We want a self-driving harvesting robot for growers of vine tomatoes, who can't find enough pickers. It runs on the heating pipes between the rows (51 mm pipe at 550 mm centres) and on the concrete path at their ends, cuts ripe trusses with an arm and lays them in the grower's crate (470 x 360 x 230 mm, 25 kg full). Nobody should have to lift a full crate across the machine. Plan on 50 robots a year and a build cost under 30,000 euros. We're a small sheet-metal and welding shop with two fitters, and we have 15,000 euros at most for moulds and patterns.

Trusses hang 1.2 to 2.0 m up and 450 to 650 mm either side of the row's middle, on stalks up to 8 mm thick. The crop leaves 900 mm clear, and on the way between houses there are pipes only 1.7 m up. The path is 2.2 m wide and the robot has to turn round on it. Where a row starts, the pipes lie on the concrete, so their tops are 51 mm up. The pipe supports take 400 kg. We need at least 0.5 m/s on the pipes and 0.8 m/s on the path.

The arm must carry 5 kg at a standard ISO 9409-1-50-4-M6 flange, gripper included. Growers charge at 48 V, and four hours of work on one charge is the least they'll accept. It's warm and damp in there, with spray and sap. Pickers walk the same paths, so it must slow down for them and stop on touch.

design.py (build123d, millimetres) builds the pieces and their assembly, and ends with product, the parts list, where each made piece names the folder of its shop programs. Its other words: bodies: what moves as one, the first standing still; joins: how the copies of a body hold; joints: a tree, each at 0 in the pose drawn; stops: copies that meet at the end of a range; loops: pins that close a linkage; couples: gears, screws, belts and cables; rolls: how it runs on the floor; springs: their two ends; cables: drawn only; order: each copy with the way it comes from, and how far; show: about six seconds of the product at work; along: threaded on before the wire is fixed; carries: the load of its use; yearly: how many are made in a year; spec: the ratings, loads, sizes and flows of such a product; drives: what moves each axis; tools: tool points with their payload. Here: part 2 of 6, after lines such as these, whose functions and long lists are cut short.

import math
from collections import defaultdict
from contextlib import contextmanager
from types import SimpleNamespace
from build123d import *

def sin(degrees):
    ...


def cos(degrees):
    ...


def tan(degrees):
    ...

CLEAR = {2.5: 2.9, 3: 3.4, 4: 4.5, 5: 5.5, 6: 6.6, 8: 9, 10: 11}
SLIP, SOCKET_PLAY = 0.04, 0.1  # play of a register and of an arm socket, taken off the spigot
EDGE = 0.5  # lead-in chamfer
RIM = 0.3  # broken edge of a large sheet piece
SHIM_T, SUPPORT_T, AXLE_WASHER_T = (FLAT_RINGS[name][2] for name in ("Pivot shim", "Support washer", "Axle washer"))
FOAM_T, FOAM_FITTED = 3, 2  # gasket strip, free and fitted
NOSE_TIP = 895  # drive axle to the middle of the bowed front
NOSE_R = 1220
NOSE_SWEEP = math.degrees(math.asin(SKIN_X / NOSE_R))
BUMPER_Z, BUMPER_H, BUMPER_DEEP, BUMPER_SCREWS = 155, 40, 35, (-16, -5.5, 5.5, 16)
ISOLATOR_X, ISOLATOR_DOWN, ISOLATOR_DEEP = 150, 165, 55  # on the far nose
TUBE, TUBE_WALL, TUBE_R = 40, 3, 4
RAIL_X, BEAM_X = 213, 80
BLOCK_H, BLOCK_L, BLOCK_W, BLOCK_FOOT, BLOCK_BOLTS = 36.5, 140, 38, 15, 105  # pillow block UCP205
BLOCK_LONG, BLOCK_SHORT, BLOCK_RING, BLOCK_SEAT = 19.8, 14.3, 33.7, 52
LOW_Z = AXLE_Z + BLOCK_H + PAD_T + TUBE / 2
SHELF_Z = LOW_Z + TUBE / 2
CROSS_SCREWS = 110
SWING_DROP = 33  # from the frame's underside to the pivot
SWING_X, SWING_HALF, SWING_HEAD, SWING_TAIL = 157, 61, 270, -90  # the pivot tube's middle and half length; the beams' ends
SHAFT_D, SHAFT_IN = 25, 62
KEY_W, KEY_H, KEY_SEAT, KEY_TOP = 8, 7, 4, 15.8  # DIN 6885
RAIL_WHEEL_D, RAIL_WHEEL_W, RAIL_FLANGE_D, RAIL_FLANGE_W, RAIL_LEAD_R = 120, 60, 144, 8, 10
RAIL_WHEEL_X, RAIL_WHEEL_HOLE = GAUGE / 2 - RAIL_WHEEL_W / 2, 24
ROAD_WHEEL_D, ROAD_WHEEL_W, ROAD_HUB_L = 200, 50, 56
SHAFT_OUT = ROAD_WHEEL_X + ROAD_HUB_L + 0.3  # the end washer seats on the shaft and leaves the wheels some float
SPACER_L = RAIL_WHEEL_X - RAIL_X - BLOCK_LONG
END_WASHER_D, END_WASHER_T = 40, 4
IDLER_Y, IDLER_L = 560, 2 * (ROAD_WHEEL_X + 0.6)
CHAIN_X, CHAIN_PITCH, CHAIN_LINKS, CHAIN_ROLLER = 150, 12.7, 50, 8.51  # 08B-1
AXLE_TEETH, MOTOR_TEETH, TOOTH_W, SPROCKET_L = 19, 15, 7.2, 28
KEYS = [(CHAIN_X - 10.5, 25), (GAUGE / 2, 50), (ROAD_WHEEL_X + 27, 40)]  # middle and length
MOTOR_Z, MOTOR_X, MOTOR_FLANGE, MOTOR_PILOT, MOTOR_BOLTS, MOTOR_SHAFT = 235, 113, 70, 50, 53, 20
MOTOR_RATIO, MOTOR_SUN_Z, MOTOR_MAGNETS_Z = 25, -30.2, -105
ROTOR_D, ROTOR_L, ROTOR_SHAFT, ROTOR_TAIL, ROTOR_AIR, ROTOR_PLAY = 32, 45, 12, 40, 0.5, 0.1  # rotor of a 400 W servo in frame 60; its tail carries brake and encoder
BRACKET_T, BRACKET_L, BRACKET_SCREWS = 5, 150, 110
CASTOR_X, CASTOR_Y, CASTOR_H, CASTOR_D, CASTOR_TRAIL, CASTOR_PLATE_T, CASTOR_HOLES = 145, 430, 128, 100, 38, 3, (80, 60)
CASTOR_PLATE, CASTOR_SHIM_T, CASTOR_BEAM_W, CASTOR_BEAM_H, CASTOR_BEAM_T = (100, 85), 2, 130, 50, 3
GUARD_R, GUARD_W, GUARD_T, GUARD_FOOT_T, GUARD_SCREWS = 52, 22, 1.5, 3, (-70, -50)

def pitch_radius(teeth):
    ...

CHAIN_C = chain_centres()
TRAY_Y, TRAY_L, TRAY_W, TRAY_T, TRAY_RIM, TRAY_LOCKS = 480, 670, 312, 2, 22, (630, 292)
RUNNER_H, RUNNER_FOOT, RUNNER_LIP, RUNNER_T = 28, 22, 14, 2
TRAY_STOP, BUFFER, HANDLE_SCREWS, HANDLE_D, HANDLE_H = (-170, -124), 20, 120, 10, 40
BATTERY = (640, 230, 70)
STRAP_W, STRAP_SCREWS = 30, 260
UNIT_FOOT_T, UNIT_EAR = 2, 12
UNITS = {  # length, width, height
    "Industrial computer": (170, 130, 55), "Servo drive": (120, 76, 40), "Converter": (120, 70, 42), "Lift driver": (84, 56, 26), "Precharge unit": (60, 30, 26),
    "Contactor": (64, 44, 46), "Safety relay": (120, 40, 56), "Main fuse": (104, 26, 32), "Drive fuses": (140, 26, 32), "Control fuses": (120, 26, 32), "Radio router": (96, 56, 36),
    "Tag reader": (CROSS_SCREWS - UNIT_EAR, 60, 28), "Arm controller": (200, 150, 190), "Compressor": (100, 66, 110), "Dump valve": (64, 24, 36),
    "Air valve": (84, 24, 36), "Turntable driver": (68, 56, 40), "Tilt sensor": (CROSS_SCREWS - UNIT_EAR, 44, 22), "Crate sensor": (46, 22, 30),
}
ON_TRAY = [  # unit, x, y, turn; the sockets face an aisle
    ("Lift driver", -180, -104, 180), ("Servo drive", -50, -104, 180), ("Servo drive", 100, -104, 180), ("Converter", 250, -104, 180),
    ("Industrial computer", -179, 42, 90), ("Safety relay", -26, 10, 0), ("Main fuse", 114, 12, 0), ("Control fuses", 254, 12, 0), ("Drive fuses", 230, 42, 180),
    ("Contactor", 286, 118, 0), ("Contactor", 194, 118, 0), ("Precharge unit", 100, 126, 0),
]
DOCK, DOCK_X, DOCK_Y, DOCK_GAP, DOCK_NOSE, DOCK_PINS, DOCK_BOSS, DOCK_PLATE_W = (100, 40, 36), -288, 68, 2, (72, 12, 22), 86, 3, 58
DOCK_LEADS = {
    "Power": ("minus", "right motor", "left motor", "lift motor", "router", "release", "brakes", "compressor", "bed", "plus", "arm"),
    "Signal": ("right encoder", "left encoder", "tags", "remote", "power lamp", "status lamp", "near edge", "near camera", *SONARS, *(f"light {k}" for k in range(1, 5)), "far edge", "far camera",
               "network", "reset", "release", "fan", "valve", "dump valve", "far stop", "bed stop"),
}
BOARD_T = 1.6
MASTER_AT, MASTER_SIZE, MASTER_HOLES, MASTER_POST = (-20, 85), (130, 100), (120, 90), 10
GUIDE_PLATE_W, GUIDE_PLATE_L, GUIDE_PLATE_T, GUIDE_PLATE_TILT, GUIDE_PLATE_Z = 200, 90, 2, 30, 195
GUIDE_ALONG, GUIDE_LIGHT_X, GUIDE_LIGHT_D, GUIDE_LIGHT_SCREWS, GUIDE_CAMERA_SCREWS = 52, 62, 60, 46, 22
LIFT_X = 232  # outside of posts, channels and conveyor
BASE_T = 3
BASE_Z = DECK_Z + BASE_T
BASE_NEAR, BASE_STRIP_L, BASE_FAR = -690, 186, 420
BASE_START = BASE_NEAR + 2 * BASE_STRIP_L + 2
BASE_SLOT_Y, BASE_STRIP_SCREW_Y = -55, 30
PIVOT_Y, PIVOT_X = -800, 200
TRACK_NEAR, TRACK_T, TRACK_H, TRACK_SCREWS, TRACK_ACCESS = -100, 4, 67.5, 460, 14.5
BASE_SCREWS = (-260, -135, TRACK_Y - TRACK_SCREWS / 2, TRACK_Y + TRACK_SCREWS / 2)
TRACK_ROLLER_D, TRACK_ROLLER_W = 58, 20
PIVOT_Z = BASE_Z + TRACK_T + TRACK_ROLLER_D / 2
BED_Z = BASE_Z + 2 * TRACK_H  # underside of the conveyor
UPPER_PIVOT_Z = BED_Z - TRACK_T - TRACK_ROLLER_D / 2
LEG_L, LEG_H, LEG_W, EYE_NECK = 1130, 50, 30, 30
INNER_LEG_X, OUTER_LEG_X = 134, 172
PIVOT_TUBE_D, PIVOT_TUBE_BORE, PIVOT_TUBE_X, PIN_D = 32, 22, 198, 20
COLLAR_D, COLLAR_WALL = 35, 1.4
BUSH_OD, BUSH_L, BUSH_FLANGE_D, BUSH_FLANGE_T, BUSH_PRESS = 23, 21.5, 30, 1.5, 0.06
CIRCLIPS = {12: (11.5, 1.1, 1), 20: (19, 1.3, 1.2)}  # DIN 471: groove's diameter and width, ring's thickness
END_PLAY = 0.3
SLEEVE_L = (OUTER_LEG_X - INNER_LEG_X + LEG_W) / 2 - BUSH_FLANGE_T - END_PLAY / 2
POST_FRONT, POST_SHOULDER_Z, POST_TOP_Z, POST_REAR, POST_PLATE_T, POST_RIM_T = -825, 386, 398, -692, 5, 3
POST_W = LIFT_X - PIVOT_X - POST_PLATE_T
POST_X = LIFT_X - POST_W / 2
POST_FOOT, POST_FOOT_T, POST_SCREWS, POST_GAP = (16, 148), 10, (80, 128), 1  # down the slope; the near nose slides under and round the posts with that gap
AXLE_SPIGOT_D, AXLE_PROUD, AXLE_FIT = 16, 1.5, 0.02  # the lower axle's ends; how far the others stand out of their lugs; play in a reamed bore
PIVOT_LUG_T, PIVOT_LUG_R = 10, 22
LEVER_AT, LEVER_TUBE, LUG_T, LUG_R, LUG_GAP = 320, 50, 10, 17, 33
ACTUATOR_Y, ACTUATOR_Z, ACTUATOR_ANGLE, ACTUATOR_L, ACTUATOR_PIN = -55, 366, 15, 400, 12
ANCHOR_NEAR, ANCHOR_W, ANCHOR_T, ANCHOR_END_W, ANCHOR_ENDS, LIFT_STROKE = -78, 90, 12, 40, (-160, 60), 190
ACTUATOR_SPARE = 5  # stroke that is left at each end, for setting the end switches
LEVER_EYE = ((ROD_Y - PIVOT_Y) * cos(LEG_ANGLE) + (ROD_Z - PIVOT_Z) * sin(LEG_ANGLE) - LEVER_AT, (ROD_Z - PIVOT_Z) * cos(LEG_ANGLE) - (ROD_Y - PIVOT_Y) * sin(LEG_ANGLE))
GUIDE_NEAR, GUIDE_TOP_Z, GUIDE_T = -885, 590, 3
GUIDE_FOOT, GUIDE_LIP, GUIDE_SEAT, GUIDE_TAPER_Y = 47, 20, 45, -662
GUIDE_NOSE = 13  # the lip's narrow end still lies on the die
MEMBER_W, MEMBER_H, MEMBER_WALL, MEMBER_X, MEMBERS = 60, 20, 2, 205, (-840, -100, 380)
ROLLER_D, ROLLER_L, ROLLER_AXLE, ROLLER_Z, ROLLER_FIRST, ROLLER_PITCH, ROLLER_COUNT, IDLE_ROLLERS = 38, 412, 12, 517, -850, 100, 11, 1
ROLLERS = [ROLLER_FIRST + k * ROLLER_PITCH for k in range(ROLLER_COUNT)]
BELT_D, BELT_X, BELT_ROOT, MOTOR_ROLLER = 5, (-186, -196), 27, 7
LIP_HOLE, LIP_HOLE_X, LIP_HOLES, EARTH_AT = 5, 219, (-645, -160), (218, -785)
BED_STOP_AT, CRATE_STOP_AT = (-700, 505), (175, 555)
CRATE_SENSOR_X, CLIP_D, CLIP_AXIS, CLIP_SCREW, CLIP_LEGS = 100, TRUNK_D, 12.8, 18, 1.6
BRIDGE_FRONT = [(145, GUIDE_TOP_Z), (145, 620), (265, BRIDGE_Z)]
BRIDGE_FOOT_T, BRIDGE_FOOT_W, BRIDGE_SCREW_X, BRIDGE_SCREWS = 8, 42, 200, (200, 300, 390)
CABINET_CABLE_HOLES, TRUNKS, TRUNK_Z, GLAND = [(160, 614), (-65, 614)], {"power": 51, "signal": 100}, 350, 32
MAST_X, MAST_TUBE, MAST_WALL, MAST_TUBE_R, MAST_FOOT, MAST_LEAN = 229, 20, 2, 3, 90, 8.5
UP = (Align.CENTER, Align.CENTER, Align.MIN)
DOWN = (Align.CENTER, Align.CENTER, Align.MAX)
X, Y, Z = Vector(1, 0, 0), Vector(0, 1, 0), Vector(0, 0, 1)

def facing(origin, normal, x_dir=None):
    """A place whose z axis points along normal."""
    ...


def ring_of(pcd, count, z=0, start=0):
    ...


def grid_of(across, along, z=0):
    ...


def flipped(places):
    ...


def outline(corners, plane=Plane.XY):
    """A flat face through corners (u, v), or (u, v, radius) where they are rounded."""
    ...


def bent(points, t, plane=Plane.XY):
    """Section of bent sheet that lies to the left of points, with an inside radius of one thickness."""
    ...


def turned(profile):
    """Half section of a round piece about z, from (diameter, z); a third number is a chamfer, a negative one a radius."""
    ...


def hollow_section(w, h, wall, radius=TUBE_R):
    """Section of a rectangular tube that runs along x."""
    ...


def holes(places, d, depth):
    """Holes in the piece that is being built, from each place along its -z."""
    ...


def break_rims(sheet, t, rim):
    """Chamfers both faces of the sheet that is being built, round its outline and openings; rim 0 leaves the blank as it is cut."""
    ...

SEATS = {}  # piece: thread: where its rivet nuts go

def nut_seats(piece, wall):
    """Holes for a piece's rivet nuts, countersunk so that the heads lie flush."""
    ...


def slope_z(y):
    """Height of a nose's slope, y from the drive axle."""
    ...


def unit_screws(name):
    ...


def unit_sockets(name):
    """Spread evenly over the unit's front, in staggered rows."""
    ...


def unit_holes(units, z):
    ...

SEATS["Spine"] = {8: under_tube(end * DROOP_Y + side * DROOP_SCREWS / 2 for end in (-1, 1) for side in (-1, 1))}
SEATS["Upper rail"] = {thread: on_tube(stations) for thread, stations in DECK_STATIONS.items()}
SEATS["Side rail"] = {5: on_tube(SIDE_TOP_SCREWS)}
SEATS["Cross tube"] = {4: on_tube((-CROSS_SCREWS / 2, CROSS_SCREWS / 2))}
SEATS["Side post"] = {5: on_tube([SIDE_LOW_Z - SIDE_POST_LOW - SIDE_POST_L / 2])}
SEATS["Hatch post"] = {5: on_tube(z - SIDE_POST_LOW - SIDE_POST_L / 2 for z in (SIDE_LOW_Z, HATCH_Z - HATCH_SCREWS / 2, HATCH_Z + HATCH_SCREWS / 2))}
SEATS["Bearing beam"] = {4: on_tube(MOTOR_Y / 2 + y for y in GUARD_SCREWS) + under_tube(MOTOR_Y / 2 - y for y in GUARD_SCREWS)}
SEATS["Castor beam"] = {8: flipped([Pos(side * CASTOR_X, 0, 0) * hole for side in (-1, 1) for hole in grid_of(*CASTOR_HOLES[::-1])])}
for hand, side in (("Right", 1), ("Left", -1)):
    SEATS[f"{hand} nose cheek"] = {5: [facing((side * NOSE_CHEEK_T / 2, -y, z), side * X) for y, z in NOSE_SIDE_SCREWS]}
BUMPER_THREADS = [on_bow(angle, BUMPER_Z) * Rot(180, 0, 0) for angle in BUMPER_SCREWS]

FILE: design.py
def make_bumper():
    """Safety edge: a hollow rubber profile on its carrier, with an end cap each side."""
    axis = Axis((0, NOSE_R - NOSE_TIP, 0), Z)

    def section(angle, start, deep, high):
        plane = Plane(Pos(0, NOSE_R - NOSE_TIP, BUMPER_Z) * Rot(0, 0, angle) * facing((0, -NOSE_R, 0), -X, -Y))
        return outline([(start, -high / 2), (deep, -high / 2, high / 2 - 3), (deep, high / 2, high / 2 - 3), (start, high / 2)], plane)

    with BuildPart() as edge:
        revolve(section(-NOSE_SWEEP, 0, BUMPER_DEEP, BUMPER_H), axis, 2 * NOSE_SWEEP)
        for angle in (-NOSE_SWEEP - 0.1, NOSE_SWEEP - 0.1):
            revolve(section(angle, 0.2, BUMPER_DEEP + 1.5, BUMPER_H + 3), axis, 0.2)
        revolve(section(0.5 - NOSE_SWEEP, 14, BUMPER_DEEP - 4, BUMPER_H - 8), axis, 2 * NOSE_SWEEP - 1, mode=Mode.SUBTRACT)
        holes(BUMPER_THREADS, 5, 11)
    return edge.part


def panel_fitting(head, thread, behind):
    """A round fitting for a panel hole: head (diameter, z) above z = 0, and a threaded barrel below."""
    with BuildPart() as fitting:
        revolve(turned([(0, -behind), (thread, -behind, 1), (thread, 0), *head]), Axis.Z)
    return fitting.part


def flange_screws(places):
    """The slotted heads on a fitting's flange."""
    with Locations(*places):
        Cone(2.5, 1.8, 1.6, align=UP)
        with Locations((0, 0, 1.6)):
            Box(5, 0.7, 1.4, mode=Mode.SUBTRACT)


def make_data_socket():
    with BuildPart() as socket:
        add(panel_fitting([(23, 0), (23, 9, 1), (17, 9), (17, 2), (0, 2)], 20, 22))
        with BuildSketch():
            RectangleRounded(30, 30, 3)
        extrude(amount=2.5)
        flange_screws(grid_of(23, 23, 2.5))
    return socket.part


def make_data_socket_cap():
    with BuildPart() as cap:
        revolve(turned([(0, 0), (20, 0, 1), (20, 12), (16, 12), (16, 2), (0, 2)]), Axis.Z)
    return cap.part


def make_charging_socket():
    with BuildPart() as socket:
        add(panel_fitting([(23, 0), (23, 8), (26, 8), (26, 15, -3), (0, 15)], 20, 24))
        extrude(outline([(-27, 0, 5), (0, -19, 14), (27, 0, 5), (0, 19, 14)]), 2.5)
        flange_screws(ring_of(38, 2, 2.5))
        with Locations(facing((0, 14, 11), X)):
            Cylinder(2.5, 12)  # the lid's hinge
    return socket.part


def make_power_button():
    return panel_fitting([(26, 0), (26, 3, 1.2), (18, 3), (18, 2), (17, 2), (17, 3.3), (0, 3.3)], 22, 30)


def make_reset_button():
    return make_power_button()


def make_brake_release_switch():
    """With its key drawn out."""
    with BuildPart() as switch:
        add(panel_fitting([(28, 0), (28, 4, 1), (20, 4), (20, 14, 1), (0, 14)], 22, 30))
        with Locations((0, 0, 14)):
            Box(2, 9, 12, mode=Mode.SUBTRACT)
    return switch.part


def make_status_lamp():
    return panel_fitting([(15, 0), (15, 2.5, -1.5), (0, 2.5)], 12, 20)


def make_blanking_plug():
    with BuildPart() as plug:
        add(panel_fitting([(30, 0), (30, 6, -3), (0, 6)], 20, 12))
        with Locations((0, 0, 6)):
            Box(18, 2, 4, mode=Mode.SUBTRACT)
    return plug.part


def make_hexagon_plug():
    with BuildPart() as plug:
        add(panel_fitting([(23, 0), (23, 9, -3), (0, 9)], 20, 12))
        with BuildSketch():
            RegularPolygon(25 / 2, 6, major_radius=False)
        extrude(amount=4)
        with Locations((0, 0, 9)):
            Box(14, 2, 4, mode=Mode.SUBTRACT)
    return plug.part


def make_battery_isolator():
    """With its grip in the on position; a padlock goes through the grip's eye."""
    with BuildPart() as switch:
        add(panel_fitting([(56, 0), (56, 8, 2), (36, 8), (36, 16, 1), (0, 16)], GLAND, ISOLATOR_DEEP))
        extrude(outline([(-26, 15), (26, 15), (26, 32, 6), (-26, 32, 6)], Plane.XZ), 6, both=True)
        holes([facing((17, 6, 24), Y)], 8, 13)
    return switch.part


def make_ultrasonic_sensor():
    return panel_fitting([(24, 0), (24, 3, -1.5), (16, 3), (16, 2.4), (0, 2.4)], 20, 26)


def make_antenna():
    return panel_fitting([(48, 0), (46, 16, -8), (0, 16)], 12, 14)


def make_stop_button():
    return panel_fitting([(29.5, 0), (29.5, 11, 2), (20, 11), (20, 20), (40, 20, 1), (40, 36, -12), (0, 39)], 22, 44)


# ======== Running gear
def make_pillow_block():
    hub = BLOCK_H - 2
    with BuildPart() as block:
        with BuildSketch():
            RectangleRounded(BLOCK_L, BLOCK_W, 11)
            with GridLocations(BLOCK_BOLTS, 0, 2, 1):
                SlotOverall(18, 13, mode=Mode.SUBTRACT)
        extrude(amount=BLOCK_FOOT)
        with BuildSketch(Plane.XZ):
            with Locations((0, BLOCK_H)):
                Circle(hub)
            Polygon((-hub - 4, 5), (hub + 4, 5), (hub, BLOCK_H), (-hub, BLOCK_H), align=None)
        extrude(amount=13.5, both=True)
        with Locations(Pos(0, 0, BLOCK_H) * Rot(0, 40, 0)):
            Cylinder(3, hub + 7, align=UP)  # grease nipple
        holes([facing((0, BLOCK_W / 2, BLOCK_H), Y)], BLOCK_SEAT, BLOCK_W + 1)
    return block.part


def make_pillow_block_outer_ring():
    """With the insert's seals; the balls and the cage between the rings are left out"""
    with BuildPart() as ring:
        revolve(turned([(BLOCK_RING + 0.1, -7.3), (45, -7.3), (45, -8.5), (BLOCK_SEAT, -8.5), (BLOCK_SEAT, 8.5), (45, 8.5), (45, 7.3), (BLOCK_RING + 0.1, 7.3)]), Axis.Z)
    return ring.part


BLOCK_GRUBS = [Rot(0, 0, turn) * facing((0, -BLOCK_RING / 2, BLOCK_LONG - 5), -Y) for turn in (-60, 60)]


def make_pillow_block_inner_ring():
    with BuildPart() as ring:
        revolve(turned([(SHAFT_D, -BLOCK_SHORT, EDGE), (BLOCK_RING, -BLOCK_SHORT), (BLOCK_RING, BLOCK_LONG), (SHAFT_D, BLOCK_LONG, EDGE)]), Axis.Z)
        holes(BLOCK_GRUBS, 6, 8)
    return ring.part


def make_drive_shaft():
    with BuildPart() as shaft:
        revolve(turned([(0, SHAFT_IN), (SHAFT_D, SHAFT_IN, 1), (SHAFT_D, SHAFT_OUT, 1), (0, SHAFT_OUT)]), Axis.Z)
        with BuildSketch(Plane.YZ.offset(SHAFT_D / 2 - KEY_SEAT)):
            for middle, length in KEYS:
                with Locations((0, middle)):
                    SlotOverall(length, KEY_W, rotation=90)
        extrude(amount=KEY_H, mode=Mode.SUBTRACT)
        holes([Pos(0, 0, SHAFT_OUT)], 10, 28)
    return shaft.part


def make_key(length):
    with BuildPart() as key:
        with BuildSketch():
            SlotOverall(length, KEY_W)
        extrude(amount=KEY_H)
    return key.part


def make_idler_axle():
    with BuildPart() as axle:
        Cylinder(SHAFT_D / 2, IDLER_L)
        holes([facing(end * IDLER_L / 2 * Z, end * Z) for end in (-1, 1)], 10, 28)
    return axle.part


def make_wheel_spacer():
    with BuildPart() as spacer:
        revolve(turned([(SHAFT_D + 0.3, 0), (34, 0, EDGE), (34, SPACER_L, EDGE), (SHAFT_D + 0.3, SPACER_L)]), Axis.Z)
    return spacer.part


def rail_wheel_section(bore):
    """Flange, curved lead-in and tread, for a pipe of 51."""
    return turned([(bore, 0, 1), (RAIL_FLANGE_D, 0, 2), (RAIL_FLANGE_D, RAIL_FLANGE_W - 3), (RAIL_WHEEL_D, RAIL_FLANGE_W + 2, -RAIL_LEAD_R),
                   (RAIL_WHEEL_D, RAIL_WHEEL_W, 2), (bore, RAIL_WHEEL_W, 1)])


def make_rail_wheel():
    with BuildPart() as wheel:
        revolve(rail_wheel_section(SHAFT_D), Axis.Z)
        Box(KEY_TOP, KEY_W, RAIL_WHEEL_W, align=(Align.MIN, Align.CENTER, Align.MIN), mode=Mode.SUBTRACT)
        holes(ring_of(76, 6, RAIL_WHEEL_W, 30), RAIL_WHEEL_HOLE, RAIL_WHEEL_W + 1)
    return wheel.part


def make_idler_wheel():
    with BuildPart() as wheel:
        revolve(rail_wheel_section(SHAFT_D + 0.1), Axis.Z)
    return wheel.part


def make_road_wheel_centre():
    rim, side = ROAD_WHEEL_D - 30, ROAD_HUB_L - ROAD_WHEEL_W
    with BuildPart() as centre:
        revolve(turned([(SHAFT_D, 0, 1), (52, 0, 1), (52, 26, -4), (rim - 14, 26, -4), (rim - 14, side), (rim, side), (rim, ROAD_HUB_L), (rim - 14, ROAD_HUB_L),
                        (rim - 14, 36, -4), (52, 36, -4), (52, ROAD_HUB_L, 1), (SHAFT_D, ROAD_HUB_L, 1)]), Axis.Z)
        Box(KEY_TOP, KEY_W, ROAD_HUB_L, align=(Align.MIN, Align.CENTER, Align.MIN), mode=Mode.SUBTRACT)
    return centre.part


def make_road_wheel_tyre():
    rim, side = ROAD_WHEEL_D - 30, ROAD_HUB_L - ROAD_WHEEL_W
    with BuildPart() as tyre:
        revolve(turned([(rim, side), (ROAD_WHEEL_D, side, -6), (ROAD_WHEEL_D, ROAD_HUB_L, -6), (rim, ROAD_HUB_L)]), Axis.Z)
    return tyre.part


def make_end_washer():
    with BuildPart() as washer:
        Cylinder(END_WASHER_D / 2, END_WASHER_T, align=UP)
        Hole(CLEAR[10] / 2)
    return washer.part


AXLE_SPROCKET_HUB, MOTOR_SPROCKET_HUB = 56, 45


def sprocket_grub(hub):
    return facing((0, hub / 2, SPROCKET_L / 2), Y)


def sprocket(teeth, bore, hub, key_w, key_top):
    """Teeth centred on z = 0, a gap along +x, hub toward +z."""
    r = pitch_radius(teeth)
    with BuildPart() as wheel:
        revolve(turned([(bore, -TOOTH_W / 2), (2 * r + 5, -TOOTH_W / 2, 1.5), (2 * r + 5, TOOTH_W / 2, 1.5), (hub, TOOTH_W / 2), (hub, SPROCKET_L - TOOTH_W / 2, 1), (bore, SPROCKET_L - TOOTH_W / 2)]), Axis.Z)
        gap = outline([(r - 7.6, 0, CHAIN_ROLLER / 2 + 0.1), (r + 4, -8.2), (r + 4, 8.2)], Plane.XY.offset(-TOOTH_W / 2))
        extrude([gap.rotate(Axis.Z, 360 * k / teeth) for k in range(teeth)], TOOTH_W, mode=Mode.SUBTRACT)
        Box(key_top, key_w, 2 * SPROCKET_L, align=(Align.MIN, Align.CENTER, Align.CENTER), mode=Mode.SUBTRACT)
        holes([sprocket_grub(hub)], 6, hub / 2)
    return wheel.part


def make_axle_sprocket():
    return sprocket(AXLE_TEETH, SHAFT_D, AXLE_SPROCKET_HUB, KEY_W, KEY_TOP)


def make_motor_sprocket():
    return sprocket(MOTOR_TEETH, MOTOR_SHAFT, MOTOR_SPROCKET_HUB, 6, 12.8)


CHAIN_LEAN = math.degrees(math.asin((pitch_radius(AXLE_TEETH) - pitch_radius(MOTOR_TEETH)) / CHAIN_C))
CHAIN_RUN = CHAIN_C * cos(CHAIN_LEAN) / CHAIN_PITCH  # pitches in a straight run
AXLE_PHASE = 90 - CHAIN_LEAN
MOTOR_PHASE = AXLE_PHASE - (math.ceil(CHAIN_RUN) - CHAIN_RUN) * 360 / MOTOR_TEETH


def chain_pins():
    """The pins, clockwise from the top of the axle's sprocket; the motor's lies along +x."""
    big, small = pitch_radius(AXLE_TEETH), pitch_radius(MOTOR_TEETH)
    wrap, motor = MOTOR_TEETH * (0.5 - CHAIN_LEAN / 180), Vector(CHAIN_C, 0)
    toward = lambda angle: Vector(cos(angle), sin(angle))
    for k in range(CHAIN_LINKS):
        if k < CHAIN_RUN:
            yield toward(AXLE_PHASE) * big + toward(-CHAIN_LEAN) * k * CHAIN_PITCH
        elif k < CHAIN_RUN + wrap:
            yield motor + toward(AXLE_PHASE - (k - CHAIN_RUN) * 360 / MOTOR_TEETH) * small
        elif k < 2 * CHAIN_RUN + wrap:
            yield motor + toward(-AXLE_PHASE) * small - toward(CHAIN_LEAN) * (k - CHAIN_RUN - wrap) * CHAIN_PITCH
        else:
            yield toward(AXLE_PHASE + (CHAIN_LINKS - k) * 360 / AXLE_TEETH) * big


def make_drive_chain():
    """Rollers between two rows of plates, each row drawn as one band"""
    with BuildPart() as chain:
        with BuildSketch(Plane.XY.offset(3.9), Plane.XY.offset(-7.2)):
            for grow, mode in ((5.5, Mode.ADD), (-5.5, Mode.SUBTRACT)):
                ends = [(Vector(x, 0), pitch_radius(teeth) + grow) for x, teeth in ((0, AXLE_TEETH), (CHAIN_C, MOTOR_TEETH))]
                (a, b), (c, d) = ([centre + Vector(sin(CHAIN_LEAN), side * cos(CHAIN_LEAN)) * r for side in (1, -1)] for centre, r in ends)
                with BuildLine():
                    ThreePointArc(a, (-ends[0][1], 0), b)
                    Line(b, d)
                    ThreePointArc(d, (CHAIN_C + ends[1][1], 0), c)
                    Line(c, a)
                make_face(mode=mode)
        extrude(amount=3.3)
        with Locations(*chain_pins()):
            Cylinder(CHAIN_ROLLER / 2 - 0.1, 8)
    return chain.part


GUARD_HOLES = [Pos(BEAM_X, y, TUBE / 2 + GUARD_FOOT_T) for y in GUARD_SCREWS]


GUARD_RIM = [(CHAIN_C / 2 + u, v) for u, v in ((GUARD_R, 0.5), (GUARD_R, GUARD_R * tan(22.5)), (GUARD_R * tan(22.5), GUARD_R))]
GUARD_RIM += [(-u, v) for u, v in GUARD_RIM[::-1]]  # half of the case round a chain; y runs from sprocket to sprocket


def make_guard_band():
    with BuildPart() as band:
        extrude(bent(GUARD_RIM, GUARD_T, Plane.YZ), GUARD_W / 2, both=True)
    return band.part


def guard_cheek(opening):
    first, *corners, last = GUARD_RIM
    with BuildPart() as cheek:
        extrude(outline([first, *((*corner, 2 * GUARD_T) for corner in corners), last], Plane.YZ), GUARD_T / 2, both=True)
        holes([facing((GUARD_T / 2, end * CHAIN_C / 2, 0), X) for end in (-1, 1)], opening, GUARD_T + 1)
    return cheek.part


def make_inner_guard_cheek():
    return guard_cheek(AXLE_SPROCKET_HUB + 5)


def make_outer_guard_cheek():
    return guard_cheek(SHAFT_D + 5)


def make_guard_foot():
    """Lies on the bearing beam and is welded to the inner cheek."""
    start, end, (near, far) = BEAM_X - 12, CHAIN_X - GUARD_W / 2 - GUARD_T, GUARD_SCREWS
    with BuildPart() as foot:
        extrude(outline([(start, near - 10, 5), (start + 30, near - 10, 5), (end, far), (end, far + 40), (start, far + 10, 5)], Plane.XY.offset(TUBE / 2)), GUARD_FOOT_T)
        holes(GUARD_HOLES, CLEAR[4] + 1, GUARD_FOOT_T + 1)
    return foot.part


MOTOR_SCREWS = grid_of(MOTOR_BOLTS, MOTOR_BOLTS)
MOTOR_SOCKETS = [facing((0, 38, z), Y, X) for z in (-190, -214)]  # power and encoder


def servo_rotor(tip, magnets, air=0, play=0):
    """Half section of a servo's rotor from its pinion's tip down; with air and play, of the room that it turns in."""
    shaft, body, low = ROTOR_SHAFT + 2 * play, ROTOR_D + 2 * air, magnets - ROTOR_L
    return turned([(0, tip + air), (shaft, tip + air), (shaft, magnets + air), (body, magnets + air), (body, low - air), (shaft, low - air), (shaft, low - ROTOR_TAIL - air), (0, low - ROTOR_TAIL - air)])


def make_travel_motor():
    """Planetary gearbox, servo motor, brake and encoder; the flange is z = 0."""
    with BuildPart() as motor:
        for side, corner, start, end in ((MOTOR_FLANGE, 6, 0, -14), (62, 30, -14, -70), (64, 6, -70, -88), (60, 9, -88, -200), (56, 12, -200, -228)):
            with BuildSketch(Plane.XY.offset(start)):
                RectangleRounded(side, side, corner)
            extrude(amount=end - start)
        Cylinder(MOTOR_PILOT / 2, 3, align=UP)
        with Locations(*MOTOR_SOCKETS):
            Box(20, 16, 14, align=DOWN)
        holes([Pos(0, 0, 3)], MOTOR_SHAFT + 0.2, 33)
        holes(MOTOR_SCREWS, 6, 12)
        revolve(servo_rotor(MOTOR_SUN_Z, MOTOR_MAGNETS_Z, ROTOR_AIR, ROTOR_PLAY), Axis.Z, mode=Mode.SUBTRACT)
    return motor.part


def make_travel_motor_rotor():
    """It drives the output shaft through two planetary stages of 5 to 1, whose wheels are left out"""
    with BuildPart() as rotor:
        revolve(servo_rotor(MOTOR_SUN_Z, MOTOR_MAGNETS_Z), Axis.Z)
    return rotor.part


def make_travel_motor_shaft():
    end = CHAIN_X + TOOTH_W / 2 + 1 - MOTOR_X
    with BuildPart() as shaft:
        revolve(turned([(0, -29.8), (MOTOR_SHAFT, -29.8), (MOTOR_SHAFT, end, 1), (0, end)]), Axis.Z)
        with Locations((MOTOR_SHAFT / 2, 0, end - 15)):
            Box(5, 6, 24)  # its key
    return shaft.part


def make_motor_bracket():
    """Stands on a bearing beam; the slots tension the chain."""
    face, axis = MOTOR_X - BEAM_X, MOTOR_Z - SHELF_Z
    outside = facing((face + BRACKET_T, 0, axis), X, Y)
    with BuildPart() as bracket:
        extrude(bent([(-TUBE / 2, 0), (face + BRACKET_T, 0), (face + BRACKET_T, axis + 40)], BRACKET_T, Plane.XZ), BRACKET_L / 2, both=True)
        with BuildSketch():
            with GridLocations(0, BRACKET_SCREWS, 1, 2):
                SlotCenterToCenter(10, CLEAR[8], rotation=90)
        extrude(amount=BRACKET_T, mode=Mode.SUBTRACT)
        holes([outside], MOTOR_PILOT + 0.6, BRACKET_T + 1)
        holes([outside * hole for hole in MOTOR_SCREWS], CLEAR[6], BRACKET_T + 1)
    return bracket.part


def castor_plate(thick):
    with BuildPart() as plate:
        with BuildSketch():
            RectangleRounded(*CASTOR_PLATE, 7.5)
            with GridLocations(*CASTOR_HOLES, 2, 2):
                Circle(CLEAR[8] / 2, mode=Mode.SUBTRACT)
        extrude(amount=thick)
    return plate.part


def make_castor_shim():
    """Levels the four castors on the welded frame."""
    return castor_plate(CASTOR_SHIM_T)


def make_castor_plate():
    with BuildPart() as plate:
        add(castor_plate(-CASTOR_PLATE_T))
        revolve(turned([(0, -3), (46, -3), (58, -7.5), (12, -7.5), (12, -15.7), (18, -15.7), (14, -18.7), (0, -18.7)]), Axis.Z)  # upper race and king pin
    return plate.part


CASTOR_AXLE = (-CASTOR_TRAIL, 0, CASTOR_D / 2 - CASTOR_H)


def make_castor_fork():
    with BuildPart() as fork:
        extrude(bent([(22.5, -95), (22.5, -13), (-22.5, -13), (-22.5, -95)], 2.5, Plane.YZ), 60, both=True)
        extrude(outline([(32, -13), (32, -24), (-34, -98, 12), (-56, -80, 12), (-32, -13)], Plane.XZ), 30, both=True, mode=Mode.INTERSECT)
        revolve(turned([(12.2, -13), (64, -13), (58, -8), (12.2, -8)]), Axis.Z)  # lower race
        holes([Pos(0, 0, -8)], 12.2, 8)
        with Locations(facing(CASTOR_AXLE, Y)):
            Cylinder(5, 45)
    return fork.part


def make_castor_wheel():
    with BuildPart() as wheel:
        revolve(turned([(10.2, -19.8), (22, -19.8), (22, -7), (70, -7), (70, -16), (CASTOR_D, -16, -5), (CASTOR_D, 16, -5), (70, 16), (70, 7), (22, 7), (22, 19.8), (10.2, 19.8)]), Axis.Z)
    return wheel.part


# ======== Trays and electrics
TRAY_HOLES = flipped(grid_of(*TRAY_LOCKS))
STRAP_HOLES = grid_of(2 * RAIL_X, STRAP_SCREWS, TRAY_T)
HANDLE_SEAT = facing((TRAY_L / 2, 0, TRAY_RIM / 2 + TRAY_T), X, Y)
HANDLE_THREADS = flipped(ring_of(HANDLE_SCREWS, 2))
MASTER_SCREWS = [Pos(*MASTER_AT) * hole for hole in grid_of(*MASTER_HOLES, TRAY_T)]
SEATS["Battery tray"] = {6: TRAY_HOLES + flipped([Pos(*TRAY_STOP)])}
DOCKS = {kind: [Pos(DOCK_X + side * (DOCK[1] + DOCK_GAP) / 2, y, TRAY_T) * Rot(0, 0, -90 * side) for side in (1, -1)] for kind, y in zip(DOCK_LEADS, (-DOCK_Y, DOCK_Y))}  # plug and socket
DOCK_SCREWS = ring_of(DOCK[0] + UNIT_EAR, 2)
SEATS["Electronics tray"] = {4: unit_holes(ON_TRAY, TRAY_T) + [plug * hole for plug, _ in DOCKS.values() for hole in DOCK_SCREWS], 6: TRAY_HOLES[2:]}
SEATS["Dock plate"] = {4: [socket * hole for _, socket in DOCKS.values() for hole in DOCK_SCREWS], 6: TRAY_HOLES[:2]}


def drawer(piece, left=-TRAY_L / 2, left_rim=True):
    """A pan with open corners; its long rims run in the runners."""
    half, right = TRAY_W / 2, TRAY_L / 2
    with BuildPart() as tray:
        start = left + 3 * TRAY_T * left_rim
        extrude(bent([(-half, TRAY_RIM), (-half, 0), (half, 0), (half, TRAY_RIM)], TRAY_T, Plane.YZ.offset(start)), right - 3 * TRAY_T - start)
        extrude(bent([(left, TRAY_RIM)] * left_rim + [(left, 0), (right, 0), (right, TRAY_RIM)], TRAY_T, Plane.XZ), half - RUNNER_LIP, both=True)
        nut_seats(piece, TRAY_T)
        holes([HANDLE_SEAT * hole for hole in ring_of(HANDLE_SCREWS, 2)], CLEAR[5], TRAY_T + 1)
    return tray.part


def make_battery_tray():
    with BuildPart() as tray:
        add(drawer("Battery tray"))
        holes(STRAP_HOLES, CLEAR[6], TRAY_T + 1)
    return tray.part


def make_electronics_tray():
    with BuildPart() as tray:
        add(drawer("Electronics tray", DOCK_X + DOCK_GAP, False))
        holes(MASTER_SCREWS, CLEAR[3], TRAY_T + 1)
    return tray.part


def make_dock_plate():
    """Stays in the runners and carries the docks' sockets."""
    right = DOCK_X - DOCK_GAP
    with BuildPart() as plate:
        extrude(bent([(right - DOCK_PLATE_W, TRAY_RIM), (right - DOCK_PLATE_W, 0), (right, 0)], TRAY_T, Plane.XZ), TRAY_W / 2 - 1, both=True)
        nut_seats("Dock plate", TRAY_T)
    return plate.part


def dock_entries(kind):
    """Where the leads leave a socket's top, in three rows; a plug has them half a turn round."""
    (length, width, height), names = DOCK, DOCK_LEADS[kind]
    columns = math.ceil(len(names) / 3)
    return {what: Pos(length / columns * (k // 3 - (columns - 1) / 2), (width / 3 - 1) * (1 - k % 3), height + DOCK_BOSS) for k, what in enumerate(names)}


def dock_half(kind, turn):
    with BuildPart() as case:
        Box(DOCK[0] + 2 * UNIT_EAR, DOCK[1] - 2 * DOCK_GAP, UNIT_FOOT_T, align=UP)
        Box(*DOCK, align=UP)
        with Locations(*[Rot(0, 0, turn) * entry for entry in dock_entries(kind).values()]):
            Cylinder(5, DOCK_BOSS, align=DOWN)
        holes([Pos(0, 0, UNIT_FOOT_T) * hole for hole in DOCK_SCREWS], CLEAR[4], UNIT_FOOT_T + 1)
    return case.part


DOCK_FACE = facing((0, -DOCK[1] / 2, DOCK[2] / 2), -Y, X)


def make_dock_plug(kind):
    """Its guide pins centre the socket's floating insert before the contacts meet."""
    long, deep, high = DOCK_NOSE
    with BuildPart() as plug:
        add(dock_half(kind, 180))
        with Locations(DOCK_FACE):
            Box(long, high, deep, align=UP)
            with Locations(*ring_of(DOCK_PINS, 2, deep)):
                Cylinder(3, deep, align=DOWN)
                Cone(3, 1, 6, align=UP)
    return plug.part


def make_dock_socket(kind):
    long, deep, high = DOCK_NOSE
    with BuildPart() as socket:
        add(dock_half(kind, 0))
        with Locations(DOCK_FACE):
            Box(long + 0.6, high + 0.6, deep, align=DOWN, mode=Mode.SUBTRACT)
        holes([DOCK_FACE * pin for pin in ring_of(DOCK_PINS, 2)], 6.4, deep + 6)
    return socket.part


def make_tray_handle():
    half, top = HANDLE_SCREWS / 2, HANDLE_H - HANDLE_D / 2
    with BuildPart() as handle:
        with BuildLine(Plane.XZ) as bow:
            FilletPolyline((-half, 0), (-half, top), (half, top), (half, 0), radius=1.5 * HANDLE_D)
        with BuildSketch():
            with Locations((-half, 0)):
                Circle(HANDLE_D / 2)
        sweep(path=bow.wire())
        holes(HANDLE_THREADS, 5, 12)
    return handle.part


def make_tray_buffer():
    """Meets the right lower rail while the drawer's weight still lies over its runners."""
    with BuildPart() as buffer:
        revolve(turned([(0, -18), (6, -18, 0.6), (6, 0), (BUFFER, 0), (BUFFER, BUFFER, 1), (0, BUFFER)]), Axis.Z)
    return buffer.part


STRAP_H = BATTERY[2] + FOAM_FITTED


def make_battery_strap():
    side, top, toe = BATTERY[1] / 2 + 2.5, STRAP_H, STRAP_SCREWS / 2 + 10
    with BuildPart() as strap:
        extrude(bent([(-toe, 0), (-side, 0), (-side, top), (side, top), (side, 0), (toe, 0)], TRAY_T, Plane.YZ), STRAP_W / 2, both=True)
        holes([Pos(0, end * STRAP_SCREWS / 2, TRAY_T) for end in (-1, 1)], CLEAR[6] + 1, TRAY_T + 1)
    return strap.part


def make_battery_pad():
    with BuildPart() as pad:
        Box(STRAP_W, BATTERY[1] - 10, FOAM_T, align=UP)
    return pad.part


BATTERY_SOCKETS = [facing((x, BATTERY[1] / 2 + 15, 40), Y, X) for x in (-120, 120)]  # load and charge


def make_battery():
    with BuildPart() as battery:
        Box(*BATTERY, align=UP)
        fillet(battery.edges().filter_by(Axis.Z), 6)
        with Locations(*BATTERY_SOCKETS):
            Box(36, 18, 20, align=DOWN)
    return battery.part

def make_unit(name):
    """A cased electric or air unit on its foot plate, with ribs and a row of sockets."""
    length, width, height = UNITS[name]
    with BuildPart() as unit:
        Box(length + 2 * UNIT_EAR, min(width, 40), UNIT_FOOT_T, align=UP)
        Box(length, width, height, align=UP)
        if width > 60:
            with Locations((0, 0, height)):
                with GridLocations(0, 10, 1, int(width / 10) - 1):
                    Box(length, 6, 10, mode=Mode.SUBTRACT)
        with Locations(*unit_sockets(name).values()):
            Box(14, 9, 8, align=DOWN)
        holes(unit_screws(name), CLEAR[4], UNIT_FOOT_T + 1)
    return unit.part


def make_master_board():
    with BuildPart() as board:
        with BuildSketch():
            Rectangle(*MASTER_SIZE)
            with GridLocations(*MASTER_HOLES, 2, 2):
                Circle(1.6, mode=Mode.SUBTRACT)
        extrude(amount=BOARD_T)
    return board.part


GUIDE_FACE = Pos(0, 0, GUIDE_PLATE_Z - LOW_Z) * Rot(-GUIDE_PLATE_TILT, 0, 0) * Pos(0, -GUIDE_ALONG, 0)  # upper face of the tilted plate
GUIDE_SEATS = [("Guidance camera", 0, GUIDE_CAMERA_SCREWS), ("Ring light", -GUIDE_LIGHT_X, GUIDE_LIGHT_SCREWS), ("Ring light", GUIDE_LIGHT_X, GUIDE_LIGHT_SCREWS)]
GUIDE_SCREWS = [GUIDE_FACE * Pos(x, 0, 0) * hole for _, x, pcd in GUIDE_SEATS for hole in ring_of(pcd, 2)]
GUIDE_HOLES = [facing((side * CROSS_SCREWS / 2, -GUIDE_PLATE_T, 0), -Y) for side in (-1, 1)]


def make_guidance_plate():
    knee = GUIDE_PLATE_Z - LOW_Z
    with BuildPart() as plate:
        extrude(bent([(0, -14), (0, knee), (-GUIDE_PLATE_L * cos(GUIDE_PLATE_TILT), knee + GUIDE_PLATE_L * sin(GUIDE_PLATE_TILT))], GUIDE_PLATE_T, Plane.YZ), GUIDE_PLATE_W / 2, both=True)
        holes(GUIDE_SCREWS, CLEAR[3], GUIDE_PLATE_T + 1)
        holes([GUIDE_FACE], 11, GUIDE_PLATE_T + 1)
        holes(GUIDE_HOLES, CLEAR[4], GUIDE_PLATE_T + 1)
    return plate.part


def make_guidance_camera():
    with BuildPart() as camera:
        Box(32, 32, 24, align=DOWN)
        revolve(turned([(0, -24), (22, -24), (22, -42, 1), (16, -42), (16, -40), (0, -39)]), Axis.Z)
        holes(ring_of(GUIDE_CAMERA_SCREWS, 2), 3, 6)
    return camera.part


def make_ring_light():
    with BuildPart() as light:
        revolve(turned([(30, 0), (GUIDE_LIGHT_D, 0), (GUIDE_LIGHT_D, -16, 1), (52, -16), (30, -10)]), Axis.Z)
        holes(ring_of(GUIDE_LIGHT_SCREWS, 2), 3, 6)
    return light.part


# ======== Scissor lift
def make_base_strip(rim=RIM):
    with BuildPart() as strip:
        with BuildSketch():
            RectangleRounded(2 * LIFT_X, BASE_STRIP_L, 3)
            with Locations(*[(x, BASE_SLOT_Y) for x in (-175, -85, 85, 175)]):
                SlotOverall(70, 9, mode=Mode.SUBTRACT)
        extrude(amount=BASE_T)
        holes([Pos(side * RAIL_X, BASE_STRIP_SCREW_Y, BASE_T) for side in (-1, 1)], CLEAR[6] + 1, BASE_T + 1)
        break_rims(strip, BASE_T, rim)
    return strip.part


def make_base_plate(rim=RIM):
    with BuildPart() as plate:
        with BuildSketch():
            with Locations((0, (BASE_START + BASE_FAR) / 2)):
                RectangleRounded(2 * LIFT_X, BASE_FAR - BASE_START, 3)
            with Locations(*[(x, BASE_START + 28) for x in (-175, -85, 85, 175)]):
                SlotOverall(70, 9, mode=Mode.SUBTRACT)
            with Locations((0, 200)):
                RectangleRounded(280, 340, 30, mode=Mode.SUBTRACT)
        extrude(amount=BASE_T)
        holes([Pos(side * RAIL_X, y, BASE_T) for side in (-1, 1) for y in BASE_SCREWS], CLEAR[8] + 1, BASE_T + 1)
        break_rims(plate, BASE_T, rim)
    return plate.part


def make_track(rim=RIM):
    """Channel for the scissor's rollers; its back lies on x = 0."""
    deep = PIVOT_X - LIFT_X
    with BuildPart() as track:
        extrude(bent([(deep, -TRACK_H / 2), (0, -TRACK_H / 2), (0, TRACK_H / 2), (deep, TRACK_H / 2)], TRACK_T, Plane.XZ), (BASE_FAR - TRACK_NEAR) / 2, both=True)
        for z, d in ((TRACK_T - TRACK_H / 2, CLEAR[8]), (TRACK_H / 2, TRACK_ACCESS)):  # screws, and the way to them
            holes([Pos(RAIL_X - LIFT_X, side * TRACK_SCREWS / 2, z) for side in (-1, 1)], d, TRACK_T + 1)
        break_rims(track, TRACK_T, rim)
    return track.part


def make_anchor_plate(rim=RIM):
    """A bar across the base; its long ends lead the actuator's moment into the tracks and the frame."""
    near, far = ANCHOR_ENDS
    inner = PIVOT_X - ANCHOR_END_W
    half = [(inner, ANCHOR_NEAR, 10), (inner, near, 5), (LIFT_X, near, 5), (LIFT_X, TRACK_NEAR), (PIVOT_X, TRACK_NEAR), (PIVOT_X, far), (inner, far, 5), (inner, ANCHOR_NEAR + ANCHOR_W, 10)]
    with BuildPart() as plate:
        extrude(outline(half + [(-x, *rest) for x, *rest in half[::-1]]), ANCHOR_T)
        holes([Pos(side * RAIL_X, BASE_SCREWS[1], ANCHOR_T) for side in (-1, 1)], CLEAR[8] + 1, ANCHOR_T + 1)
        break_rims(plate, ANCHOR_T, rim)
    return plate.part


def make_anchor_lug():
    """Holds the actuator's rear pin, which is its origin."""
    low = BASE_Z + ANCHOR_T - ACTUATOR_Z
    with BuildPart() as lug:
        extrude(outline([(-LUG_R, low), (ANCHOR_NEAR + ANCHOR_W - ACTUATOR_Y - 6, low), (LUG_R - 4, LUG_R, LUG_R - 1), (-LUG_R, LUG_R, LUG_R - 1)], Plane.YZ), LUG_T / 2, both=True)
        holes([facing(X * LUG_T / 2, X)], ACTUATOR_PIN + 0.2, LUG_T + 1)
    return lug.part


POST_RIM = [(POST_REAR, BASE_Z + 3), (PIVOT_Y, POST_TOP_Z), (POST_FRONT, POST_SHOULDER_Z), (POST_FRONT, slope_z(POST_FRONT) + 2)]


def make_post_plate():
    rear, top, shoulder, _ = POST_RIM
    with BuildPart() as plate:
        extrude(outline([(POST_REAR, slope_z(POST_REAR) + POST_GAP), rear, (*top, 2 * POST_RIM_T), (*shoulder, 2 * POST_RIM_T), (POST_FRONT, slope_z(POST_FRONT) + POST_GAP)], Plane.YZ), POST_PLATE_T / 2, both=True)
        holes([facing((POST_PLATE_T / 2, PIVOT_Y, PIVOT_Z), X)], AXLE_SPIGOT_D, POST_PLATE_T + 1)
    return plate.part


def make_post_rim():
    with BuildPart() as rim:
        extrude(bent(POST_RIM, POST_RIM_T, Plane.YZ), POST_W / 2, both=True)
    return rim.part


def make_post_foot():
    """Stands on the bearer, and is screwed from below."""
    with BuildPart() as foot:
        with Locations((0, -sum(POST_FOOT) / 2, 0)):
            Box(POST_W, POST_FOOT[1] - POST_FOOT[0], POST_FOOT_T)
        holes([Pos(RAIL_X - POST_X, -down, POST_FOOT_T / 2) for down in POST_SCREWS], 8, POST_FOOT_T + 1)
    return foot.part


def make_scissor_leg():
    with BuildPart() as leg:
        extrude(hollow_section(LEG_W, LEG_H, TUBE_WALL), LEG_L / 2 - EYE_NECK, both=True)
        holes([facing(Y * LEG_W / 2, Y)], PIVOT_TUBE_D, LEG_W + 1)
    return leg.part


def make_leg_eye():
    """Round end of a leg, about its pivot; the tube is welded on at +x."""
    with BuildPart() as eye:
        with BuildSketch():
            Circle(LEG_H / 2)
            Rectangle(EYE_NECK, LEG_H, align=(Align.MIN, Align.CENTER))
            Circle(PIVOT_TUBE_D / 2, mode=Mode.SUBTRACT)
        extrude(amount=LEG_W / 2, both=True)
    return eye.part


WELD_FIT = PIVOT_TUBE_D - 0.15
BUSH_DEEP = BUSH_L - BUSH_FLANGE_T


def bushed_tube(end):
    seat = end - BUSH_DEEP - 2
    with BuildPart() as tube:
        revolve(turned([(BUSH_OD, -end, EDGE), (PIVOT_TUBE_D, -end, EDGE), (PIVOT_TUBE_D, end, EDGE), (BUSH_OD, end, EDGE), (BUSH_OD, seat), (PIVOT_TUBE_BORE, seat), (PIVOT_TUBE_BORE, -seat), (BUSH_OD, -seat)]), Axis.Z)
    return tube.part


def make_pivot_tube():
    return bushed_tube(PIVOT_TUBE_X)


def make_pivot_collar():
    """Doubles the lower pivot tube from a leg to its post."""
    with BuildPart() as collar:
        Cylinder(COLLAR_D / 2, PIVOT_TUBE_X - INNER_LEG_X - LEG_W / 2 - 3, align=UP)
        Hole(COLLAR_D / 2 - COLLAR_WALL)
    return collar.part


def make_swing_tube():
    return bushed_tube(SWING_HALF)


def axle_ends(end):
    return [facing(side * end * Z, side * Z) for side in (1, -1)]


def through_axle(end):
    """Slides through the reamed bores of two lugs."""
    d = PIN_D - AXLE_FIT
    with BuildPart() as axle:
        revolve(turned([(0, -end), (d, -end, 1), (d, end, 1), (0, end)]), Axis.Z)
        holes(axle_ends(end), 10, 28)
    return axle.part


BED_LUG_X = PIVOT_X + SHIM_T
SWING_LUG_X = SWING_HALF + BED_LUG_X - PIVOT_TUBE_X


def make_pivot_axle():
    """Its spigots lie in the posts, which are drawn up against its shoulders."""
    d, spigot, end = PIN_D - AXLE_FIT, AXLE_SPIGOT_D - SLIP, PIVOT_X + POST_PLATE_T - EDGE
    with BuildPart() as axle:
        revolve(turned([(0, -end), (spigot, -end, EDGE), (spigot, -PIVOT_X), (d, -PIVOT_X, EDGE), (d, PIVOT_X, EDGE), (spigot, PIVOT_X), (spigot, end, EDGE), (0, end)]), Axis.Z)
        holes(axle_ends(end), 10, 28)
    return axle.part


def make_bed_axle():
    return through_axle(BED_LUG_X + PIVOT_LUG_T + AXLE_PROUD)


def make_swing_axle():
    return through_axle(SWING_LUG_X + PIVOT_LUG_T + AXLE_PROUD)


def make_centre_sleeve():
    with BuildPart() as sleeve:
        revolve(turned([(BUSH_OD, -SLEEVE_L), (WELD_FIT, -SLEEVE_L, EDGE), (WELD_FIT, 0, EDGE), (BUSH_OD, 0, EDGE)]), Axis.Z)
    return sleeve.part


def journal(clip, size=PIN_D):
    """A pin from its shoulder at z = 0, with a circlip groove at z = clip."""
    d, (groove, width, _) = size - 0.02, CIRCLIPS[size]
    return [(d, 0), (d, clip), (groove, clip), (groove, clip + width), (d, clip + width), (d, clip + 4, 0.4), (0, clip + 4)]


CENTRE_GRIP = OUTER_LEG_X - INNER_LEG_X + LEG_W + SUPPORT_T + END_PLAY
STUB_GRIP = BUSH_L + END_PLAY


def make_centre_pin():
    with BuildPart() as pin:
        revolve(turned([(0, -10), (30, -10, 1.5), (30, 0), *journal(CENTRE_GRIP)]), Axis.Z)
    return pin.part


def roller_stub(leg_x):
    back = leg_x - LEG_W / 2 - PIVOT_TUBE_X
    with BuildPart() as stub:
        revolve(turned([(0, back), (WELD_FIT, back, 1), (WELD_FIT, 0, EDGE), *journal(STUB_GRIP)]), Axis.Z)
    return stub.part


def make_long_roller_stub():
    return roller_stub(INNER_LEG_X)


def make_short_roller_stub():
    return roller_stub(OUTER_LEG_X)


def make_track_roller():
    with BuildPart() as roller:
        revolve(turned([(BUSH_OD, -TRACK_ROLLER_W, EDGE), (TRACK_ROLLER_D, -TRACK_ROLLER_W, 1.5), (TRACK_ROLLER_D, 0, 1.5), (BUSH_OD, 0, EDGE)]), Axis.Z)
    return roller.part


def make_pivot_bush():
    bore, outside = PIN_D + 0.06, BUSH_OD + BUSH_PRESS
    with BuildPart() as bush:
        revolve(turned([(bore, -BUSH_DEEP), (outside, -BUSH_DEEP, 0.6), (outside, 0), (BUSH_FLANGE_D, 0), (BUSH_FLANGE_D, BUSH_FLANGE_T), (bore, BUSH_FLANGE_T, 0.6)]), Axis.Z)
    return bush.part


def make_circlip():
    groove, _, thick = CIRCLIPS[PIN_D]
    with BuildPart() as clip:
        with BuildSketch():
            with Locations((-0.6, 0)):
                Circle(groove / 2 + 2)
            with Locations((11.5, 2.8), (11.5, -2.8)):
                Circle(2.2)
            Circle(groove / 2, mode=Mode.SUBTRACT)
            Rectangle(PIN_D, 1.5, align=(Align.MIN, Align.CENTER), mode=Mode.SUBTRACT)
        extrude(amount=thick)
    return clip.part


def make_snap_ring():
    groove, _, thick = CIRCLIPS[ACTUATOR_PIN]
    with BuildPart() as ring:
        with BuildSketch():
            Circle(groove / 2 + 1.75)
            Circle(groove / 2, mode=Mode.SUBTRACT)
            Rectangle(ACTUATOR_PIN, 0.6, align=(Align.MIN, Align.CENTER), mode=Mode.SUBTRACT)
        extrude(amount=thick)
    return ring.part


def make_lever_tube():
    with BuildPart() as tube:
        extrude(hollow_section(LEVER_TUBE, LEVER_TUBE, TUBE_WALL), INNER_LEG_X - LEG_W / 2, both=True)
    return tube.part


def make_lever_lug():
    """Slides over the lever tube and takes the actuator's rod."""
    half, (along, up) = LEVER_TUBE / 2 + 11, LEVER_EYE
    with BuildPart() as lug:
        extrude(outline([(-half, -half, 8), (half, -half, 8), (half, half - 10), (along + LUG_R, up - 12), (along + LUG_R, up + LUG_R, LUG_R - 1), (along - 12, up + LUG_R, LUG_R), (-half, half, 8)], Plane.YZ), LUG_T / 2, both=True)
        with BuildSketch(Plane.YZ):
            with Locations((0.2, 0.2)):
                RectangleRounded(LEVER_TUBE + 0.4, LEVER_TUBE + 0.4, TUBE_R)
        extrude(amount=LUG_T, both=True, mode=Mode.SUBTRACT)
        holes([facing((LUG_T / 2, along, up), X)], ACTUATOR_PIN + 0.2, LUG_T + 1)
    return lug.part


def make_lift_actuator():
    """Rear eye at the origin with its pin along x, tube along +z, motor at -x."""
    mouth = ACTUATOR_L - ACTUATOR_SPARE - 25
    with BuildPart() as housing:
        with BuildSketch(Plane.XY.offset(20)):
            with Locations((-30, 0)):
                SlotCenterToCenter(60, 66)
        extrude(amount=55)
        fillet(housing.edges().group_by(Axis.Z)[0] + housing.edges().group_by(Axis.Z)[-1], 2.5)
        Box(32, 32, 21, align=UP)
        with Locations(facing((0, 0, 0), X)):
            Cylinder(16, 32)
        revolve(turned([(0, 75), (50, 75), (50, mouth - 14), (53, mouth - 14), (53, mouth, 1), (0, mouth)]), Axis.Z)
        holes([Pos(0, 0, mouth)], 30.3, mouth - 73)
        holes([facing((16, 0, 0), X)], ACTUATOR_PIN + 0.2, 33)
    return housing.part


def make_lift_actuator_motor():
    with BuildPart() as motor:
        revolve(turned([(0, 0), (56, 0), (56, 115, -3), (0, 115)]), Axis.Z)
    return motor.part


def make_lift_actuator_rod():
    with BuildPart() as rod:
        revolve(turned([(0, 73 + ACTUATOR_SPARE), (30, 73 + ACTUATOR_SPARE), (30, ACTUATOR_L + 15, 2), (0, ACTUATOR_L + 15)]), Axis.Z)
        holes([facing((15, 0, ACTUATOR_L), X)], ACTUATOR_PIN + 0.2, 31)
    return rod.part


ACTUATOR_GRIP = LUG_GAP + 2 * LUG_T + END_PLAY


def make_actuator_pin():
    with BuildPart() as pin:
        revolve(turned([(0, -5), (18, -5, 1), (18, 0), *journal(ACTUATOR_GRIP, ACTUATOR_PIN)]), Axis.Z)
    return pin.part


# ======== Conveyor
def conveyor_side():
    """Side of the conveyor; its outer face lies on x = 0 and its foot on z = 0."""
    high, seat_y = GUIDE_TOP_Z - BED_Z, BRIDGE_FRONT[0][0] - 5
    with BuildPart() as guide:
        extrude(bent([(-GUIDE_FOOT, 0), (0, 0), (0, high), (-GUIDE_SEAT, high)], GUIDE_T, Plane.XZ.offset(-BASE_FAR)), BASE_FAR - GUIDE_NEAR)
        lip = [(-GUIDE_NOSE, GUIDE_NEAR), (-GUIDE_LIP, GUIDE_TAPER_Y), (-GUIDE_LIP, seat_y - 20), (-GUIDE_SEAT, seat_y), (-GUIDE_SEAT, GUIDE_NEAR)]
        extrude(outline(lip, Plane.XY.offset(high - GUIDE_T)), GUIDE_T, mode=Mode.SUBTRACT)
        holes([facing((0, y, ROLLER_Z - BED_Z), X) for y in ROLLERS], CLEAR[8], GUIDE_T + 1)
        holes([Pos(BRIDGE_SCREW_X - LIFT_X, y, high) for y in BRIDGE_SCREWS], CLEAR[8], GUIDE_T + 1)
        holes([Pos(LIP_HOLE_X - LIFT_X, y, high) for y in LIP_HOLES], LIP_HOLE, GUIDE_T + 1)
        holes([Pos(EARTH_AT[0] - LIFT_X, EARTH_AT[1], GUIDE_T)], CLEAR[6], GUIDE_T + 1)
    return guide.part


BED_STOP = facing((0, BED_STOP_AT[0], BED_STOP_AT[1] - BED_Z), X, Y)


def make_right_guide(rim=RIM):
    with BuildPart() as guide:
        add(conveyor_side())
        holes([BED_STOP], 22.5, GUIDE_T + 1)
        break_rims(guide, GUIDE_T, rim)
    return guide.part


def make_left_guide(rim=RIM):
    with BuildPart() as guide:
        mirror(conveyor_side(), Plane.YZ)
        break_rims(guide, GUIDE_T, rim)
    return guide.part


def make_crate_stop():
    with BuildPart() as stop:
        extrude(hollow_section(MAST_TUBE, MAST_TUBE, MAST_WALL, MAST_TUBE_R), LIFT_X - GUIDE_T, both=True)
    return stop.part


CRATE_SENSOR = Pos(CRATE_SENSOR_X, 0, MEMBER_H / 2) * Rot(0, 0, 180)
TRUNK_CLIPS = [Pos(x, 0, MEMBER_H / 2) for x in TRUNKS.values()]
SEATS["Middle cross member"] = {4: [CRATE_SENSOR * hole * Pos(0, 0, -UNIT_FOOT_T) for hole in unit_screws("Crate sensor")]}
SEATS["Far cross member"] = {5: [at * Pos(CLIP_SCREW, 0, 0) for at in TRUNK_CLIPS]}


def cross_member(piece=None):
    with BuildPart() as member:
        extrude(hollow_section(MEMBER_W, MEMBER_H, MEMBER_WALL), MEMBER_X, both=True)
        if piece:
            nut_seats(piece, MEMBER_WALL)
    return member.part


def make_near_cross_member():
    return cross_member()


def make_middle_cross_member():
    return cross_member("Middle cross member")


def make_far_cross_member():
    return cross_member("Far cross member")


def make_trunk_clip():
    """P-clip, drawn shut with its lining; the bundle runs along y."""
    with BuildPart() as clip:
        with BuildSketch(Plane.XZ):
            Rectangle(CLIP_SCREW + 6, CLIP_LEGS, align=(Align.MIN, Align.MIN))
            with Locations((0, CLIP_AXIS)):
                Circle(CLIP_AXIS - 0.1)
                Circle(CLIP_D / 2, mode=Mode.SUBTRACT)
        extrude(amount=6, both=True)
        holes([Pos(CLIP_SCREW, 0, CLIP_LEGS)], 5.3, CLIP_LEGS + 1)
    return clip.part


BED_GRUB, SWING_GRUB = (facing(way * PIVOT_LUG_R, way) for way in (Y, -Z))  # a set screw keeps the axle from turning


def hanging_lug(drop, grub):
    """The two of a pair are reamed in line after welding."""
    with BuildPart() as lug:
        with BuildSketch(Plane.YZ):
            Circle(PIVOT_LUG_R)
            Rectangle(2 * PIVOT_LUG_R, drop, align=(Align.CENTER, Align.MIN))
        extrude(amount=PIVOT_LUG_T / 2, both=True)
        holes([facing(X * PIVOT_LUG_T / 2, X)], PIN_D, PIVOT_LUG_T + 1)
        if grub:
            holes([grub], 5, PIVOT_LUG_R)
    return lug.part


def make_pivot_lug(grub=BED_GRUB):
    return hanging_lug(BED_Z - UPPER_PIVOT_Z, grub)


def make_swing_lug(grub=SWING_GRUB):
    return hanging_lug(SWING_DROP, grub)


ROLLER_END = LIFT_X - GUIDE_T - SHIM_T
ROLLER_ENDS = axle_ends(ROLLER_END)


def roller_shell(grooved, bore=ROLLER_AXLE + 0.1):
    """Tube with a bearing cap in each end, along z."""
    end, seat = ROLLER_L / 2, ROLLER_L / 2 - 40
    with BuildPart() as shell:
        revolve(turned([(bore, -end), (ROLLER_D, -end, -2), (ROLLER_D, end, -2), (bore, end), (bore, seat), (ROLLER_D - 3, seat), (ROLLER_D - 3, -seat), (bore, -seat)]), Axis.Z)
        for z in BELT_X if grooved else ():
            revolve(turned([(ROLLER_D + 2, z - 4), (BELT_ROOT, z - 2.6, -2.5), (BELT_ROOT, z + 2.6, -2.5), (ROLLER_D + 2, z + 4)]), Axis.Z, mode=Mode.SUBTRACT)
    return shell.part


def make_idle_roller():
    return roller_shell(False)


def make_driven_roller():
    return roller_shell(True)


def make_motor_roller():
    return roller_shell(True)


def make_idle_roller_axle():
    with BuildPart() as axle:
        Cylinder(ROLLER_AXLE / 2, 2 * ROLLER_END)
        holes(ROLLER_ENDS, 8, 16)
    return axle.part


def make_driven_roller_axle():
    return make_idle_roller_axle()


def make_motor_roller_axle():
    with BuildPart() as axle:
        add(make_idle_roller_axle())
        with Locations((0, 0, 40)):
            Cylinder(ROLLER_D / 2 - 2, 220)  # motor and gearing
    return axle.part


def make_roller_belt():
    r, half = (BELT_ROOT + BELT_D) / 2, ROLLER_PITCH / 2
    with BuildPart() as belt:
        with BuildLine() as path:
            Line((-half, r), (half, r))
            ThreePointArc((half, r), (half + r, 0), (half, -r))
            Line((half, -r), (-half, -r))
            ThreePointArc((-half, -r), (-half - r, 0), (-half, r))
        with BuildSketch(Plane.YZ.offset(-half)):
            with Locations((r, 0)):
                Circle(BELT_D / 2)
        sweep(path=path.wire())
    return belt.part
